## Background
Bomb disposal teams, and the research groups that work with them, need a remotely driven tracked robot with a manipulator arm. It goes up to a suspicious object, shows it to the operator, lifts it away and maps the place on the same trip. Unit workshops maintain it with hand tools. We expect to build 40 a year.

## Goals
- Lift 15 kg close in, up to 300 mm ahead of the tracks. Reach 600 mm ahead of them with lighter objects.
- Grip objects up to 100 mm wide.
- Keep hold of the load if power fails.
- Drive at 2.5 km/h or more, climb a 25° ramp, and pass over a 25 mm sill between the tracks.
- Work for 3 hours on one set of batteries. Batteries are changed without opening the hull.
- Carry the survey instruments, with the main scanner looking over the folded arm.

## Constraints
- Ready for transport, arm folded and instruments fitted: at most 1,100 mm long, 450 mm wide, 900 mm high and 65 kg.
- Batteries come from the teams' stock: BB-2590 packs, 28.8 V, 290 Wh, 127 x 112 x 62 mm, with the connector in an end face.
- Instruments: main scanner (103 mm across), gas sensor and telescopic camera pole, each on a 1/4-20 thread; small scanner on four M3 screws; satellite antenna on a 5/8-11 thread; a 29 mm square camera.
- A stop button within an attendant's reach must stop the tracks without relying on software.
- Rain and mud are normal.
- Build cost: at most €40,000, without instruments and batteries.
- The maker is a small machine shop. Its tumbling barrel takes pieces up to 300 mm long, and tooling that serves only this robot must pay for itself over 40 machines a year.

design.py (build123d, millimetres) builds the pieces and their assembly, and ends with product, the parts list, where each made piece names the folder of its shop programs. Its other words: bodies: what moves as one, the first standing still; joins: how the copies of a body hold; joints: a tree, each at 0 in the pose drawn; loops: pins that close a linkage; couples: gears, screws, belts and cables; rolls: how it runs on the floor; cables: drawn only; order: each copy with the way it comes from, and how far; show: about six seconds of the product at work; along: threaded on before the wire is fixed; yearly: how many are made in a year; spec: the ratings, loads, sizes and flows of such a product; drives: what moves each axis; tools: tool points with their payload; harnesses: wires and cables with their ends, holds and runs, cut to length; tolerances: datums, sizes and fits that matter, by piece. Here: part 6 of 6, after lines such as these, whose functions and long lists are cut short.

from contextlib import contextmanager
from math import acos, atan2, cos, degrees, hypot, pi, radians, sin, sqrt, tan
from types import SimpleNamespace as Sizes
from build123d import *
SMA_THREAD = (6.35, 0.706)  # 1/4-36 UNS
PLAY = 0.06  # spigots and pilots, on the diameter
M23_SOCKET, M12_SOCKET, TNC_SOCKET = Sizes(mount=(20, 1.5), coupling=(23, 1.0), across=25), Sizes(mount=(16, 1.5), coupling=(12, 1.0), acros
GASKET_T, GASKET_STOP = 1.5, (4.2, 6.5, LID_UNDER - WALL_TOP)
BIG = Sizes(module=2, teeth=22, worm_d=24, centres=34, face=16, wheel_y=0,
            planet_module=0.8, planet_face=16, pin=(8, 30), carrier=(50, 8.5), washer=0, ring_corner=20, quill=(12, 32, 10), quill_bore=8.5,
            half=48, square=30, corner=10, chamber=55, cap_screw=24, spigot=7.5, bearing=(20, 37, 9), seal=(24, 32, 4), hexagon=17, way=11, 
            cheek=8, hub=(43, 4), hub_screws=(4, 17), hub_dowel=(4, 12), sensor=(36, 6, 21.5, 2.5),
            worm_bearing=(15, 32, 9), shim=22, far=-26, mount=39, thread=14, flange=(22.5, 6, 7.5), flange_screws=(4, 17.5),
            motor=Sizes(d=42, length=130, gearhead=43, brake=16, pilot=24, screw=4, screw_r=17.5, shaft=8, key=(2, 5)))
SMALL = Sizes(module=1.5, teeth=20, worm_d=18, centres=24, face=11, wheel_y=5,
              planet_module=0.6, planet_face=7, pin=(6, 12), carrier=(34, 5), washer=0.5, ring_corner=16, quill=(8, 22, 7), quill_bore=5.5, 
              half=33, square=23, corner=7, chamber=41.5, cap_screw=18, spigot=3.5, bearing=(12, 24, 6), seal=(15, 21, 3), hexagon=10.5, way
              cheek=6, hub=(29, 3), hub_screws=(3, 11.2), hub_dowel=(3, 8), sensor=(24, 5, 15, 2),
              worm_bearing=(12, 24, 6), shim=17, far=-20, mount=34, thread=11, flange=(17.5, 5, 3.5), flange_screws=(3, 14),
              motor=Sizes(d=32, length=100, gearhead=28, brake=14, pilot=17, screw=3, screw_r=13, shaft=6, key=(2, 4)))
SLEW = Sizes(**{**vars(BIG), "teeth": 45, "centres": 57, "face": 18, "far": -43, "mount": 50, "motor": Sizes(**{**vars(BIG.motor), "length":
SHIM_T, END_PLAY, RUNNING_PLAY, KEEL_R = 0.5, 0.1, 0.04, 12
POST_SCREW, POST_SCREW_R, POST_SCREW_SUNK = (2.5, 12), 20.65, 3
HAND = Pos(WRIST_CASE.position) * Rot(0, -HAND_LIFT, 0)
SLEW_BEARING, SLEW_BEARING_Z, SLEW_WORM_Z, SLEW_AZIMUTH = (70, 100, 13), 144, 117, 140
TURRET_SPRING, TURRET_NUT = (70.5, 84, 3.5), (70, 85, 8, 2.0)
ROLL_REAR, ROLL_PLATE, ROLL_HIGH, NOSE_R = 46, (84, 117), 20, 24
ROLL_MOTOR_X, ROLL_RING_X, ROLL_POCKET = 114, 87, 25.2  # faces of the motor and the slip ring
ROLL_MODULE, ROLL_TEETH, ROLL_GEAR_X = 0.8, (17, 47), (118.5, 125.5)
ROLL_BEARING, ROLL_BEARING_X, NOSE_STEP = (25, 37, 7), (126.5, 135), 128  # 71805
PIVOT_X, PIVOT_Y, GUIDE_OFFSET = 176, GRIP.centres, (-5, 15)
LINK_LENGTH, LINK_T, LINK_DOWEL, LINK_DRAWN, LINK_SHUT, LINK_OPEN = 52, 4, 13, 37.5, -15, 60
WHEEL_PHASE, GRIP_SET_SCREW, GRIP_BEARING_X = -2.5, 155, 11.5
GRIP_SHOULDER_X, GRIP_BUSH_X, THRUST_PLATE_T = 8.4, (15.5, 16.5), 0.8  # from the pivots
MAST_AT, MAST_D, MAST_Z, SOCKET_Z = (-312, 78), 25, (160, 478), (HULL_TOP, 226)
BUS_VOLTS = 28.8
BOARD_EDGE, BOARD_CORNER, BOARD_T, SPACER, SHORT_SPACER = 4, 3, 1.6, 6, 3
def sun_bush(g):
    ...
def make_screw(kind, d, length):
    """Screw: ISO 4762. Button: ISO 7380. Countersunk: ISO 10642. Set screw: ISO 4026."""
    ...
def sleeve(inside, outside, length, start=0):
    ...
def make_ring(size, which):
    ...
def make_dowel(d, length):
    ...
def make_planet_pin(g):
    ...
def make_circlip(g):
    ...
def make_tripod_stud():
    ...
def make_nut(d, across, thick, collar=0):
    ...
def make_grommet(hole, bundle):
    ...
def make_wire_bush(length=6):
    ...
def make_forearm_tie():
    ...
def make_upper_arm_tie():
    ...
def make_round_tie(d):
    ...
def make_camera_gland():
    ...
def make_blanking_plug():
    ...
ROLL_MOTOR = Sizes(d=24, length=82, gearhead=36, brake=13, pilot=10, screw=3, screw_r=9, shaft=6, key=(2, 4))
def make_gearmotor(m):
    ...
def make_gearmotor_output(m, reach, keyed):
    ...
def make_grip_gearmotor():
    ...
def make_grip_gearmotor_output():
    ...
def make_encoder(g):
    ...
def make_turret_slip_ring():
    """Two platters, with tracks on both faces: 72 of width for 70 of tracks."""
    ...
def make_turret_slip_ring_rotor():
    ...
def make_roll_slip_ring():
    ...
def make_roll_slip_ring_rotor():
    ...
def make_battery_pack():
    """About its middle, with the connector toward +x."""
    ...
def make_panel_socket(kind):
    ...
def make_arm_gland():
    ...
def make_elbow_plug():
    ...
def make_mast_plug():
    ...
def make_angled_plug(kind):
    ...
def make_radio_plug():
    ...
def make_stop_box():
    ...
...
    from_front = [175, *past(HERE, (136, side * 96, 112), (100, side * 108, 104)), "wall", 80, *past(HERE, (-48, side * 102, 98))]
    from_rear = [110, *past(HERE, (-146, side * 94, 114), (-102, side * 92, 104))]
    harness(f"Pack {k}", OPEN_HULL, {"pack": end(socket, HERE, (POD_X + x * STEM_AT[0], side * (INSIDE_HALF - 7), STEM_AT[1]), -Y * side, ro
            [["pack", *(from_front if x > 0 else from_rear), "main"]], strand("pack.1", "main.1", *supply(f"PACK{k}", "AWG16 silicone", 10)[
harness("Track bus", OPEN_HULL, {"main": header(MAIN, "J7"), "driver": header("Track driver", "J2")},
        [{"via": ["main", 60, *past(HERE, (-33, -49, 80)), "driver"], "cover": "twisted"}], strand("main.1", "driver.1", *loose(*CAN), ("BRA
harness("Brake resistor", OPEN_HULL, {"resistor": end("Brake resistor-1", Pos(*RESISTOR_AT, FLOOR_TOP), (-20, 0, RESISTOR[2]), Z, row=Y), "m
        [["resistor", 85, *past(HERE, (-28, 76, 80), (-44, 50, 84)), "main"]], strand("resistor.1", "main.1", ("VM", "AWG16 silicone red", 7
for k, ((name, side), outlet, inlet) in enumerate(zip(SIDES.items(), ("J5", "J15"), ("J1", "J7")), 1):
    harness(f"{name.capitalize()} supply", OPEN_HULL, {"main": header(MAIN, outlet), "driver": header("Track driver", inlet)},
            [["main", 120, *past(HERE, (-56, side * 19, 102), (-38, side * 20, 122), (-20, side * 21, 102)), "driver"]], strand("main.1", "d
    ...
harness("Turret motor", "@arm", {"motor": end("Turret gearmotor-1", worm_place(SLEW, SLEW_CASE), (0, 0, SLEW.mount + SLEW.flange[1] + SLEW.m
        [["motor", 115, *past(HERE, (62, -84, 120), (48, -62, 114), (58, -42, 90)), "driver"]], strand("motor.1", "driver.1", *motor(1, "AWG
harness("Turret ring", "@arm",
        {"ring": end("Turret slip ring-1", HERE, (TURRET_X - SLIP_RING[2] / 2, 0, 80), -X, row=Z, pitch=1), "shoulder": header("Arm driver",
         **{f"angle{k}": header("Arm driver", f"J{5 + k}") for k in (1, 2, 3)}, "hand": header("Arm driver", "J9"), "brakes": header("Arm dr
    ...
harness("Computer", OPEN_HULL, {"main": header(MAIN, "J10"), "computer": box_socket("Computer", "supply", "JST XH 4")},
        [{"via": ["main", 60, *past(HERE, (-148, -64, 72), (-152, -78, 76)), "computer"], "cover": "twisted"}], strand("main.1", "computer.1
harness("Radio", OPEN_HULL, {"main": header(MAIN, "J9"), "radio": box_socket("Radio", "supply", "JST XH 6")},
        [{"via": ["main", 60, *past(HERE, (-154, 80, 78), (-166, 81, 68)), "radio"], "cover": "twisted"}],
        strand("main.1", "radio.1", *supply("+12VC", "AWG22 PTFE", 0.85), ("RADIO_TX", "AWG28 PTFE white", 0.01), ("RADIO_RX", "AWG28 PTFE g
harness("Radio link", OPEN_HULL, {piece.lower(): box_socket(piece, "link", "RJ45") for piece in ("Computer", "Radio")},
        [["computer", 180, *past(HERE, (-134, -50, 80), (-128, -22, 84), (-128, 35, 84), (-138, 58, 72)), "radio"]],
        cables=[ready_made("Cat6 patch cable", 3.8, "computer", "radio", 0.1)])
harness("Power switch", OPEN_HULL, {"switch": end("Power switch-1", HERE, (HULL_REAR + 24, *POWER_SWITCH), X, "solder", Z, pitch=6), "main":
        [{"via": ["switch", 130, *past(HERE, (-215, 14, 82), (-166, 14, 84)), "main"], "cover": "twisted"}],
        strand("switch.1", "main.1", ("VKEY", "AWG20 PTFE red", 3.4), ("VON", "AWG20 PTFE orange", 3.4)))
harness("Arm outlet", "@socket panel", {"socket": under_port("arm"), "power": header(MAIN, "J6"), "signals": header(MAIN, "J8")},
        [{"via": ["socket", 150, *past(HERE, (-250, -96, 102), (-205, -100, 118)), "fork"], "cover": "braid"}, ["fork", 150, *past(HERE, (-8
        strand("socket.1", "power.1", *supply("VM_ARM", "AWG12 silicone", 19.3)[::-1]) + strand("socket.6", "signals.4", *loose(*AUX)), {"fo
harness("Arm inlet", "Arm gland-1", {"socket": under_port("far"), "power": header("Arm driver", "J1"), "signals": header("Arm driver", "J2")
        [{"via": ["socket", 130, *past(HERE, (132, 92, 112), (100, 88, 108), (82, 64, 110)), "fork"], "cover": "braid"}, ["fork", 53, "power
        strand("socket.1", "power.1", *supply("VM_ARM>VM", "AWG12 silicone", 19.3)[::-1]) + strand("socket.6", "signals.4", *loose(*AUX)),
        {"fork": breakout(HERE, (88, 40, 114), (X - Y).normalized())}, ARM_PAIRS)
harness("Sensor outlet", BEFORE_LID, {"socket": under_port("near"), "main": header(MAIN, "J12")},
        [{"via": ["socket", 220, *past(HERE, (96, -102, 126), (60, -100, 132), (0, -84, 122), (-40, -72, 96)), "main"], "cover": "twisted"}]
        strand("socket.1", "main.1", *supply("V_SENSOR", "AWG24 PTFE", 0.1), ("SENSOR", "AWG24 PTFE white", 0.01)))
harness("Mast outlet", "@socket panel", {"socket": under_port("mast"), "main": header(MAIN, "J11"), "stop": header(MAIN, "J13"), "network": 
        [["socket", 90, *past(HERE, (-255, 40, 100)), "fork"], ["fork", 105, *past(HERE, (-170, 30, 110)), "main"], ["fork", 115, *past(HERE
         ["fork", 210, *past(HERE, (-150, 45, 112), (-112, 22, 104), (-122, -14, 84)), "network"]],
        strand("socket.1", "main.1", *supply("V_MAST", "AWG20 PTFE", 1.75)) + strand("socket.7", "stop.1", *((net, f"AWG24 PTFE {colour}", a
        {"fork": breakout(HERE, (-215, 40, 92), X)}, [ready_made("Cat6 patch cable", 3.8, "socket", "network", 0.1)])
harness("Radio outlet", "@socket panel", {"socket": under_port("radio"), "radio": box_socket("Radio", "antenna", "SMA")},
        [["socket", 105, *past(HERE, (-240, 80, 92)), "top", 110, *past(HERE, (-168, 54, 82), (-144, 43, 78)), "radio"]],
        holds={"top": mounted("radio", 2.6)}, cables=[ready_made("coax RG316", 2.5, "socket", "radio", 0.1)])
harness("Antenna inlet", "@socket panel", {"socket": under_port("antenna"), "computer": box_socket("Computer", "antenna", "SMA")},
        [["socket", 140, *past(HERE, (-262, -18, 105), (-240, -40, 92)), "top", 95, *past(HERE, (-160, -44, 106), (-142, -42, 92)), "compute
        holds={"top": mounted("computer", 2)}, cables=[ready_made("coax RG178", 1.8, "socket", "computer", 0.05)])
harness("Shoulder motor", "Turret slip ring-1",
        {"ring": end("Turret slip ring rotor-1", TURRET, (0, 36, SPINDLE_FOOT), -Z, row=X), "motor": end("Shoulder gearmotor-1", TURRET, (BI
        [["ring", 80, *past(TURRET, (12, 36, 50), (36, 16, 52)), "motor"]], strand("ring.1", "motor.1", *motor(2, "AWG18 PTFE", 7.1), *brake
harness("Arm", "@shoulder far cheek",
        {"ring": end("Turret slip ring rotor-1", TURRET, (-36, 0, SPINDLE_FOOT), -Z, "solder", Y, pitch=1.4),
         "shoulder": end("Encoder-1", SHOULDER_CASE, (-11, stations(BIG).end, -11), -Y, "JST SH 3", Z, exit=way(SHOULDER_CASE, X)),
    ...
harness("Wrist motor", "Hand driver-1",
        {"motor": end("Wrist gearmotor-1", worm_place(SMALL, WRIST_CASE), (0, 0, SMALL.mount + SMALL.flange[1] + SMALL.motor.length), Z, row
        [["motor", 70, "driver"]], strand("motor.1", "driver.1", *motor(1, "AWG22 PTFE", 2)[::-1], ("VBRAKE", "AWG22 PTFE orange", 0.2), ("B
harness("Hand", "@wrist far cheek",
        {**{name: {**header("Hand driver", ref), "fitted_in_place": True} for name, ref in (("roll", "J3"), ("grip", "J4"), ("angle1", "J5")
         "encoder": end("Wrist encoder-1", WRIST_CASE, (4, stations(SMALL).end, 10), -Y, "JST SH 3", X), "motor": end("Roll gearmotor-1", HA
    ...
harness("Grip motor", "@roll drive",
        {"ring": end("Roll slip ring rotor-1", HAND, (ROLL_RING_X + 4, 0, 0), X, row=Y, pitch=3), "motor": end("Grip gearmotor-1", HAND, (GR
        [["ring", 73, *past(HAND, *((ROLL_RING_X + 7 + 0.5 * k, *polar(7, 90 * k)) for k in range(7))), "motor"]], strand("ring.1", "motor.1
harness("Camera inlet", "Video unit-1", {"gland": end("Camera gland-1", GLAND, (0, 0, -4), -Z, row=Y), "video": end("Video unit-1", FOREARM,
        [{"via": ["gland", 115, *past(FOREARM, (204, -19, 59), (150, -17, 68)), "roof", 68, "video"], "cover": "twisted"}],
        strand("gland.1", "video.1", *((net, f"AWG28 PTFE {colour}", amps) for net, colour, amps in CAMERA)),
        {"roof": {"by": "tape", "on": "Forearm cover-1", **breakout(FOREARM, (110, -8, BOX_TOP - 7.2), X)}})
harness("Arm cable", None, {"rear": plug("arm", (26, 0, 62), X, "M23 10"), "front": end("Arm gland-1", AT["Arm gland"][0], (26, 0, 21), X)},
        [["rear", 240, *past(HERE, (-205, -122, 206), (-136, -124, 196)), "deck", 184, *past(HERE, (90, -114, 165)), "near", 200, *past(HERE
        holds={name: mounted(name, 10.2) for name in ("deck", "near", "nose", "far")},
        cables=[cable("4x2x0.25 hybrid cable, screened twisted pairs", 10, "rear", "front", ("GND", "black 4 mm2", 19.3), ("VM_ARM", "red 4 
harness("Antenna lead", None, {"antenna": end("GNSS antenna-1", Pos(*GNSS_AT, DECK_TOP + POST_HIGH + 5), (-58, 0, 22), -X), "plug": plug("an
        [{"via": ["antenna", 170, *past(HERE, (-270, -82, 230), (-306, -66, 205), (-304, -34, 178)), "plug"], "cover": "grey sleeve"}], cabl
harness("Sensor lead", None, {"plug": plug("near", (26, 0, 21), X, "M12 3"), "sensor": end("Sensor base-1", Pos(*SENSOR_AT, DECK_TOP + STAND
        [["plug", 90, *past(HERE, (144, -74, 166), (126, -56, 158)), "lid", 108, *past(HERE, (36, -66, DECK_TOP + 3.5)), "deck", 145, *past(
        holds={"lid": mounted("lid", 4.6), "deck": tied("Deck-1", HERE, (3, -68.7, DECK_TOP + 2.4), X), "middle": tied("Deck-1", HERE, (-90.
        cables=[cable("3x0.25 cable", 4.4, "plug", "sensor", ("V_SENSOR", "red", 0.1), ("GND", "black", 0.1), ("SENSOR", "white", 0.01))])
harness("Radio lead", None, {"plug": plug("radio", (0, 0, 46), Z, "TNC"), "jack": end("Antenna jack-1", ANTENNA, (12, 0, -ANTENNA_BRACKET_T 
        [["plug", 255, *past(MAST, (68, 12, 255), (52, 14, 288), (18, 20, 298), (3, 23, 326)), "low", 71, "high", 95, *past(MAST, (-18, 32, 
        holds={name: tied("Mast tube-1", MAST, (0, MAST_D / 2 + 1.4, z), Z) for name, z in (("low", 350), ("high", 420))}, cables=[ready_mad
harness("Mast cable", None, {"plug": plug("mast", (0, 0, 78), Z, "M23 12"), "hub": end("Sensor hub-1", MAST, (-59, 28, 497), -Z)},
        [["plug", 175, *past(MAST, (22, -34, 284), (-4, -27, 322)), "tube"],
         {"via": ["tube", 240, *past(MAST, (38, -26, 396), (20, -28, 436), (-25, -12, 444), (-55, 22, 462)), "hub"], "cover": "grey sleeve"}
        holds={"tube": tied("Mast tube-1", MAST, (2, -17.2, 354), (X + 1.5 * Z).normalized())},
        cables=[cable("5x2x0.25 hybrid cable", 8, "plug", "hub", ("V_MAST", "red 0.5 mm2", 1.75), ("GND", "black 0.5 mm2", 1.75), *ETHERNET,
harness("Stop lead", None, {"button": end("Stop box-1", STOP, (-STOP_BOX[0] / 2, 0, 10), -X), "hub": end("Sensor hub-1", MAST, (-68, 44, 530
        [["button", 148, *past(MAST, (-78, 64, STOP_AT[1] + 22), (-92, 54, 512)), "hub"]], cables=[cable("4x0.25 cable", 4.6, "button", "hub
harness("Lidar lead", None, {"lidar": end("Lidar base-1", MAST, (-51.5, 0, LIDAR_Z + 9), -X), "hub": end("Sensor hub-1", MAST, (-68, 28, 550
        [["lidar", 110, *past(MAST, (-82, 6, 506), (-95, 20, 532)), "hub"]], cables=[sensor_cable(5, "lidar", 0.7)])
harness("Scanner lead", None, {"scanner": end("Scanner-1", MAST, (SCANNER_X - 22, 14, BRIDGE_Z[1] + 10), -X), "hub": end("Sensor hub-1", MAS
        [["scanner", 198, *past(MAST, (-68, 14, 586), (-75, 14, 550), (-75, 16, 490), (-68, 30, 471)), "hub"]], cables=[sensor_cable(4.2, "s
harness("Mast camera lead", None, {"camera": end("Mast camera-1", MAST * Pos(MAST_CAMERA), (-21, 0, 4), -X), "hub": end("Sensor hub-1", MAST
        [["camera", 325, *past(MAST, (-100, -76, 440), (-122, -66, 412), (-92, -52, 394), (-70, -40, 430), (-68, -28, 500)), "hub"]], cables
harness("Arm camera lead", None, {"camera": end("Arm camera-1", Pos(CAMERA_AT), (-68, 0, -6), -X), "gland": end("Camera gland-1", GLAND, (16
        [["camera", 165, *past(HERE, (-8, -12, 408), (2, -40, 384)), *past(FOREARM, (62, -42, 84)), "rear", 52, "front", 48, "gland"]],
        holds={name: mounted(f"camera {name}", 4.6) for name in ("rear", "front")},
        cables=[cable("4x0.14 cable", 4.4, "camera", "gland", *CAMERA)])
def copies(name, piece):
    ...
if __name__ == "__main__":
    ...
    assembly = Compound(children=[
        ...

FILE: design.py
        *copies("Short spacer", sleeve(3.2, 6, SHORT_SPACER)),  # Short spacer
        *copies("Power switch", make_power_switch()),  # Power switch
        *copies("Computer", make_computer()),  # Computer
        *copies("Radio", make_radio()),  # Radio
        *copies("Brake resistor", make_brake_resistor()),  # Brake resistor
        *copies("Worm bearing inner ring", make_ring(BIG.worm_bearing, "inner")),  # Worm bearing inner ring
        *copies("Worm bearing outer ring", make_ring(BIG.worm_bearing, "outer")),  # Worm bearing outer ring
        *copies("Joint bearing inner ring", make_ring(BIG.bearing, "inner")),  # Joint bearing inner ring
        *copies("Joint bearing outer ring", make_ring(BIG.bearing, "outer")),  # Joint bearing outer ring
        *copies("Quill bearing inner ring", make_ring(BIG.quill, "inner")),  # Quill bearing inner ring
        *copies("Quill bearing outer ring", make_ring(BIG.quill, "outer")),  # Quill bearing outer ring
        *copies("Sun bush", sun_bush(BIG)),  # Sun bush
        *copies("Worm shim", sleeve(BIG.shim, BIG.worm_bearing[1] - 0.1, SHIM_T)),  # Worm shim
        *copies("Encoder magnet", sleeve(BIG.quill[0] + RUNNING_PLAY, BIG.bearing[0], BIG.sensor[1] - 1)),  # Encoder magnet
        *copies("Encoder", make_encoder(BIG)),  # Encoder
        *copies("Joint seal", sleeve(BIG.seal[0] - PLAY, *BIG.seal[1:])),  # Joint seal
        *copies("Shoulder gearmotor", make_gearmotor(BIG.motor)),  # Shoulder gearmotor
        *copies("Shoulder gearmotor output", make_gearmotor_output(BIG.motor, 28, 18)),  # Shoulder gearmotor output
        *copies("Turret bearing inner ring", make_ring(SLEW_BEARING, "inner")),  # Turret bearing inner ring
        *copies("Turret bearing outer ring", make_ring(SLEW_BEARING, "outer")),  # Turret bearing outer ring
        *copies("Turret clutch spring", sleeve(*TURRET_SPRING)),  # Turret clutch spring
        *copies("Turret gearmotor", make_gearmotor(SLEW.motor)),  # Turret gearmotor
        *copies("Turret gearmotor output", make_gearmotor_output(SLEW.motor, 28, 18)),  # Turret gearmotor output
        *copies("Turret slip ring", make_turret_slip_ring()),  # Turret slip ring
        *copies("Turret slip ring rotor", make_turret_slip_ring_rotor()),  # Turret slip ring rotor
        *copies("Elbow gearmotor", make_gearmotor(BIG.motor)),  # Elbow gearmotor
        *copies("Elbow gearmotor output", make_gearmotor_output(BIG.motor, 28, 18)),  # Elbow gearmotor output
        *copies("Blanking plug", make_blanking_plug()),  # Blanking plug
        *copies("Grommet", make_grommet(*GROMMETS["Grommet"])),  # Grommet
        *copies("Shaft grommet", make_grommet(*GROMMETS["Shaft grommet"])),  # Shaft grommet
        *copies("Shoulder grommet", make_grommet(*GROMMETS["Shoulder grommet"])),  # Shoulder grommet
        *copies("Video grommet", make_grommet(*GROMMETS["Video grommet"])),  # Video grommet
        *copies("Upper arm grommet", make_grommet(*GROMMETS["Upper arm grommet"])),  # Upper arm grommet
        *copies("Forearm grommet", make_grommet(*GROMMETS["Forearm grommet"])),  # Forearm grommet
        *copies("Circlip", make_circlip(BIG)),  # Circlip
        *copies("Wrist circlip", make_circlip(SMALL)),  # Wrist circlip
        *copies("Wrist worm bearing inner ring", make_ring(SMALL.worm_bearing, "inner")),  # Wrist worm bearing inner ring
        *copies("Wrist worm bearing outer ring", make_ring(SMALL.worm_bearing, "outer")),  # Wrist worm bearing outer ring
        *copies("Wrist joint bearing inner ring", make_ring(SMALL.bearing, "inner")),  # Wrist joint bearing inner ring
        *copies("Wrist joint bearing outer ring", make_ring(SMALL.bearing, "outer")),  # Wrist joint bearing outer ring
        *copies("Wrist quill bearing inner ring", make_ring(SMALL.quill, "inner")),  # Wrist quill bearing inner ring
        *copies("Wrist quill bearing outer ring", make_ring(SMALL.quill, "outer")),  # Wrist quill bearing outer ring
        *copies("Wrist sun bush", sun_bush(SMALL)),  # Wrist sun bush
        *copies("Wrist worm shim", sleeve(SMALL.shim, SMALL.worm_bearing[1] - 0.1, SHIM_T)),  # Wrist worm shim
        *copies("Wrist encoder magnet", sleeve(SMALL.quill[0] + RUNNING_PLAY, SMALL.bearing[0], SMALL.sensor[1] - 1)),  # Wrist encoder magnet
        *copies("Wrist encoder", make_encoder(SMALL)),  # Wrist encoder
        *copies("Wrist joint seal", sleeve(SMALL.seal[0] - PLAY, *SMALL.seal[1:])),  # Wrist joint seal
        *copies("Wrist gearmotor", make_gearmotor(SMALL.motor)),  # Wrist gearmotor
        *copies("Wrist gearmotor output", make_gearmotor_output(SMALL.motor, 22, 14)),  # Wrist gearmotor output
        *copies("Roll bearing inner ring", make_ring(ROLL_BEARING, "inner")),  # Roll bearing inner ring
        *copies("Roll bearing outer ring", make_ring(ROLL_BEARING, "outer")),  # Roll bearing outer ring
        *copies("Roll gearmotor", make_gearmotor(ROLL_MOTOR)),  # Roll gearmotor
        *copies("Roll gearmotor output", make_gearmotor_output(ROLL_MOTOR, ROLL_GEAR_X[1] - ROLL_MOTOR_X, 7)),  # Roll gearmotor output
        *copies("Roll slip ring", make_roll_slip_ring()),  # Roll slip ring
        *copies("Roll slip ring rotor", make_roll_slip_ring_rotor()),  # Roll slip ring rotor
        *copies("Dowel 3x8", make_dowel(3, 8)),  # Dowel 3x8
        *copies("Dowel 6x12", make_planet_pin(SMALL)),  # Dowel 6x12
        *copies("Dowel 8x30", make_planet_pin(BIG)),  # Dowel 8x30
        *copies("Dowel 8x24", make_dowel(8, 24)),  # Dowel 8x24
        *copies("Grip gearmotor", make_grip_gearmotor()),  # Grip gearmotor
        *copies("Grip gearmotor output", make_grip_gearmotor_output()),  # Grip gearmotor output
        *copies("Grip thrust plate", sleeve(5, 12.4, THRUST_PLATE_T)),  # Grip thrust plate
        *copies("Grip thrust cage", sleeve(5.1, 13, GRIP_BEARING_X - GRIP_SHOULDER_X - THRUST_PLATE_T, THRUST_PLATE_T)),  # Grip thrust cage
        *copies("Washer M3", sleeve(3.2, 7, 0.5)),  # Washer M3
        *copies("Dowel 4x40", make_dowel(4, 40)),  # Dowel 4x40
        *copies("Dowel 4x14", make_dowel(4, 14)),  # Dowel 4x14
        *copies("Dowel 4x18", make_dowel(4, 18)),  # Dowel 4x18
        *copies("Long wire bush", make_wire_bush(11)),  # Long wire bush
        *copies("Camera gland", make_camera_gland()),  # Camera gland
        *copies("Wire bush", make_wire_bush()),  # Wire bush
        *copies("Video unit", make_video_unit()),  # Video unit
        *copies("Arm camera", make_arm_camera()),  # Arm camera
        *copies("Gasket stop", sleeve(*GASKET_STOP)),  # Gasket stop
        *copies("Panel socket", make_panel_socket(M23_SOCKET)),  # Panel socket
        *copies("Arm socket", make_panel_socket(M23_SOCKET)),  # Arm socket
        *copies("Sensor socket", make_panel_socket(M12_SOCKET)),  # Sensor socket
        *copies("Antenna socket", make_panel_socket(TNC_SOCKET)),  # Antenna socket
        *copies("Stop button", make_stop_button()),  # Stop button
        *copies("Stop box", make_stop_box()),  # Stop box
        *copies("Arm gland", make_arm_gland()),  # Arm gland
        *copies("Tripod stud", make_tripod_stud()),  # Tripod stud
        *copies("Elbow plug", make_elbow_plug()),  # Elbow plug
        *copies("Mast plug", make_mast_plug()),  # Mast plug
        *copies("Angled plug", make_angled_plug(M12_SOCKET)),  # Angled plug
        *copies("Antenna plug", make_angled_plug(TNC_SOCKET)),  # Antenna plug
        *copies("Radio plug", make_radio_plug()),  # Radio plug
        *copies("GNSS antenna", make_gnss_antenna()),  # GNSS antenna
        *copies("Sensor base", make_sensor_base()),  # Sensor base
        *copies("Sensor cap", make_sensor_cap()),  # Sensor cap
        *copies("Camera pole", make_camera_pole()),  # Camera pole
        *copies("Pole camera", make_pole_camera()),  # Pole camera
        *copies("Thumb screw", make_thumb_screw()),  # Thumb screw
        *copies("Clamp knob", make_clamp_knob()),  # Clamp knob
        *copies("Lidar base", make_lidar_base()),  # Lidar base
        *copies("Lidar window", make_lidar_window()),  # Lidar window
        *copies("Lidar cap", make_lidar_cap()),  # Lidar cap
        *copies("Scanner", make_scanner()),  # Scanner
        *copies("Sensor hub", make_sensor_hub()),  # Sensor hub
        *copies("Stub antenna", make_stub_antenna()),  # Stub antenna
        *copies("Antenna jack", make_antenna_jack()),  # Antenna jack
        *copies("Antenna nut", make_nut(SMA_THREAD[0], 8, 2)),  # Antenna nut
        *copies("Mast camera", make_mast_camera()),  # Mast camera
        *copies("Camera lens", make_camera_lens()),  # Camera lens
        *copies("Nut M4", make_nut(4, 7, 3.2)),  # Nut M4
        *copies("Battery pack", make_battery_pack()),  # Battery pack
        *copies("Forearm tie", make_forearm_tie()),  # Forearm tie
        *copies("Upper arm tie", make_upper_arm_tie()),  # Upper arm tie
        *copies("Nose tie", make_round_tie(2 * NOSE_R - 1)),  # Nose tie

        *copies("Mast tie", make_round_tie(MAST_D)),  # Mast tie
        *copies("Button M5x20", make_screw("Button", 5, 20)),  # Button M5x20
        *copies("Countersunk M4x16", make_screw("Countersunk", 4, 16)),  # Countersunk M4x16
        *copies("Button M6x40", make_screw("Button", 6, 40)),  # Button M6x40
        *copies("Screw M5x30", make_screw("Screw", 5, 30)),  # Screw M5x30
        *copies("Button M8x30", make_screw("Button", 8, 30)),  # Button M8x30
        *copies("Screw M5x20", make_screw("Screw", 5, 20)),  # Screw M5x20
        *copies("Screw M5x25", make_screw("Screw", 5, 25)),  # Screw M5x25
        *copies("Screw M4x40", make_screw("Screw", 4, 40)),  # Screw M4x40
        *copies("Countersunk M5x20", make_screw("Countersunk", 5, 20)),  # Countersunk M5x20
        *copies("Countersunk M4x20", make_screw("Countersunk", 4, 20)),  # Countersunk M4x20
        *copies("Countersunk M4x12", make_screw("Countersunk", 4, 12)),  # Countersunk M4x12
        *copies("Countersunk M3x16", make_screw("Countersunk", 3, 16)),  # Countersunk M3x16
        *copies("Button M5x8", make_screw("Button", 5, 8)),  # Button M5x8
        *copies("Button M5x12", make_screw("Button", 5, 12)),  # Button M5x12
        *copies("Button M5x16", make_screw("Button", 5, 16)),  # Button M5x16
        *copies("Screw M3x12", make_screw("Screw", 3, 12)),  # Screw M3x12
        *copies("Screw M3x8", make_screw("Screw", 3, 8)),  # Screw M3x8
        *copies("Screw M2.5x6", make_screw("Screw", 2.5, 6)),  # Screw M2.5x6
        *copies("Screw M2.5x12", make_screw("Screw", *POST_SCREW)),  # Screw M2.5x12
        *copies("Countersunk M3x10", make_screw("Countersunk", 3, 10)),  # Countersunk M3x10
        *copies("Screw M4x12", make_screw("Screw", 4, 12)),  # Screw M4x12
        *copies("Countersunk M5x16", make_screw("Countersunk", 5, 16)),  # Countersunk M5x16
        *copies("Countersunk M6x20", make_screw("Countersunk", 6, 20)),  # Countersunk M6x20
        *copies("Set screw M4x6", make_screw("Set screw", 4, 6)),  # Set screw M4x6
        *copies("Countersunk M5x55", make_screw("Countersunk", 5, 55)),  # Countersunk M5x55
        *copies("Screw M4x8", make_screw("Screw", 4, 8)),  # Screw M4x8
        *copies("Screw M5x16", make_screw("Screw", 5, 16)),  # Screw M5x16
        *copies("Screw M2x6", make_screw("Screw", 2, 6)),  # Screw M2x6
        *copies("Screw M3x10", make_screw("Screw", 3, 10)),  # Screw M3x10
        *copies("Screw M4x16", make_screw("Screw", 4, 16)),  # Screw M4x16
        *copies("Button M4x12", make_screw("Button", 4, 12)),  # Button M4x12
        *copies("Button M6x20", make_screw("Button", 6, 20)),  # Button M6x20
        *copies("Set screw M3x3", make_screw("Set screw", 3, 3)),  # Set screw M3x3
        *copies("Button M3x6", make_screw("Button", 3, 6)),  # Button M3x6
        *copies("Set screw M6x10", make_screw("Set screw", 6, 10)),  # Set screw M6x10
        *copies("Button M3x8", make_screw("Button", 3, 8)),  # Button M3x8
        *copies("Button M3x12", make_screw("Button", 3, 12)),  # Button M3x12
        *copies("Screw M3x20", make_screw("Screw", 3, 20)),  # Screw M3x20
        *copies("Screw M4x10", make_screw("Screw", 4, 10)),  # Screw M4x10
        *copies("Button M4x10", make_screw("Button", 4, 10)),  # Button M4x10
        *copies("Button M4x35", make_screw("Button", 4, 35)),  # Button M4x35
        *copies("Screw M8x20", make_screw("Screw", 8, 20)),  # Screw M8x20
        *copies("Button M4x16", make_screw("Button", 4, 16)),  # Button M4x16
        *copies("Set screw M6x6", make_screw("Set screw", 6, 6)),  # Set screw M6x6
        *copies("Screw M4x45", make_screw("Screw", 4, 45)),  # Screw M4x45
        *copies("Button M3x10", make_screw("Button", 3, 10)),  # Button M3x10
        *copies("Screw M3x50", make_screw("Screw", 3, 50)),  # Screw M3x50
        *copies("Countersunk M3x8", make_screw("Countersunk", 3, 8)),  # Countersunk M3x8
        *copies("Countersunk M3x12", make_screw("Countersunk", 3, 12)),  # Countersunk M3x12
        *copies("Countersunk M4x10", make_screw("Countersunk", 4, 10)),  # Countersunk M4x10
    ])

product = {
    "name": "Tracked disposal robot with manipulator arm",
    "yearly": 40,
    "pieces": PIECES,
    "bodies": BODIES,
    "joins": JOINS,
    "tolerances": TOLERANCES,
    "joints": JOINTS,
    "couples": COUPLES,
    "loops": LOOPS,
    "drives": DRIVES,
    # The controller works the load moment out from joint angles, shoulder current and its tilt sensor, and bars reaching further at 80% of tipping.
    "tools": [{"on": "Gripper body-1", "at": spot(HAND, PIVOT_X + LINK_LENGTH + 20, 0, 0), "payload_kg": 15}],
    "rolls": {"along": [1, 0, 0], "wheels": []},
    "cables": LANYARDS,
    "harnesses": HARNESSES,
    "order": ORDER[0],
    "show": SHOW,
    "spec": {"grams": 51700, "volts": BUS_VOLTS},
}
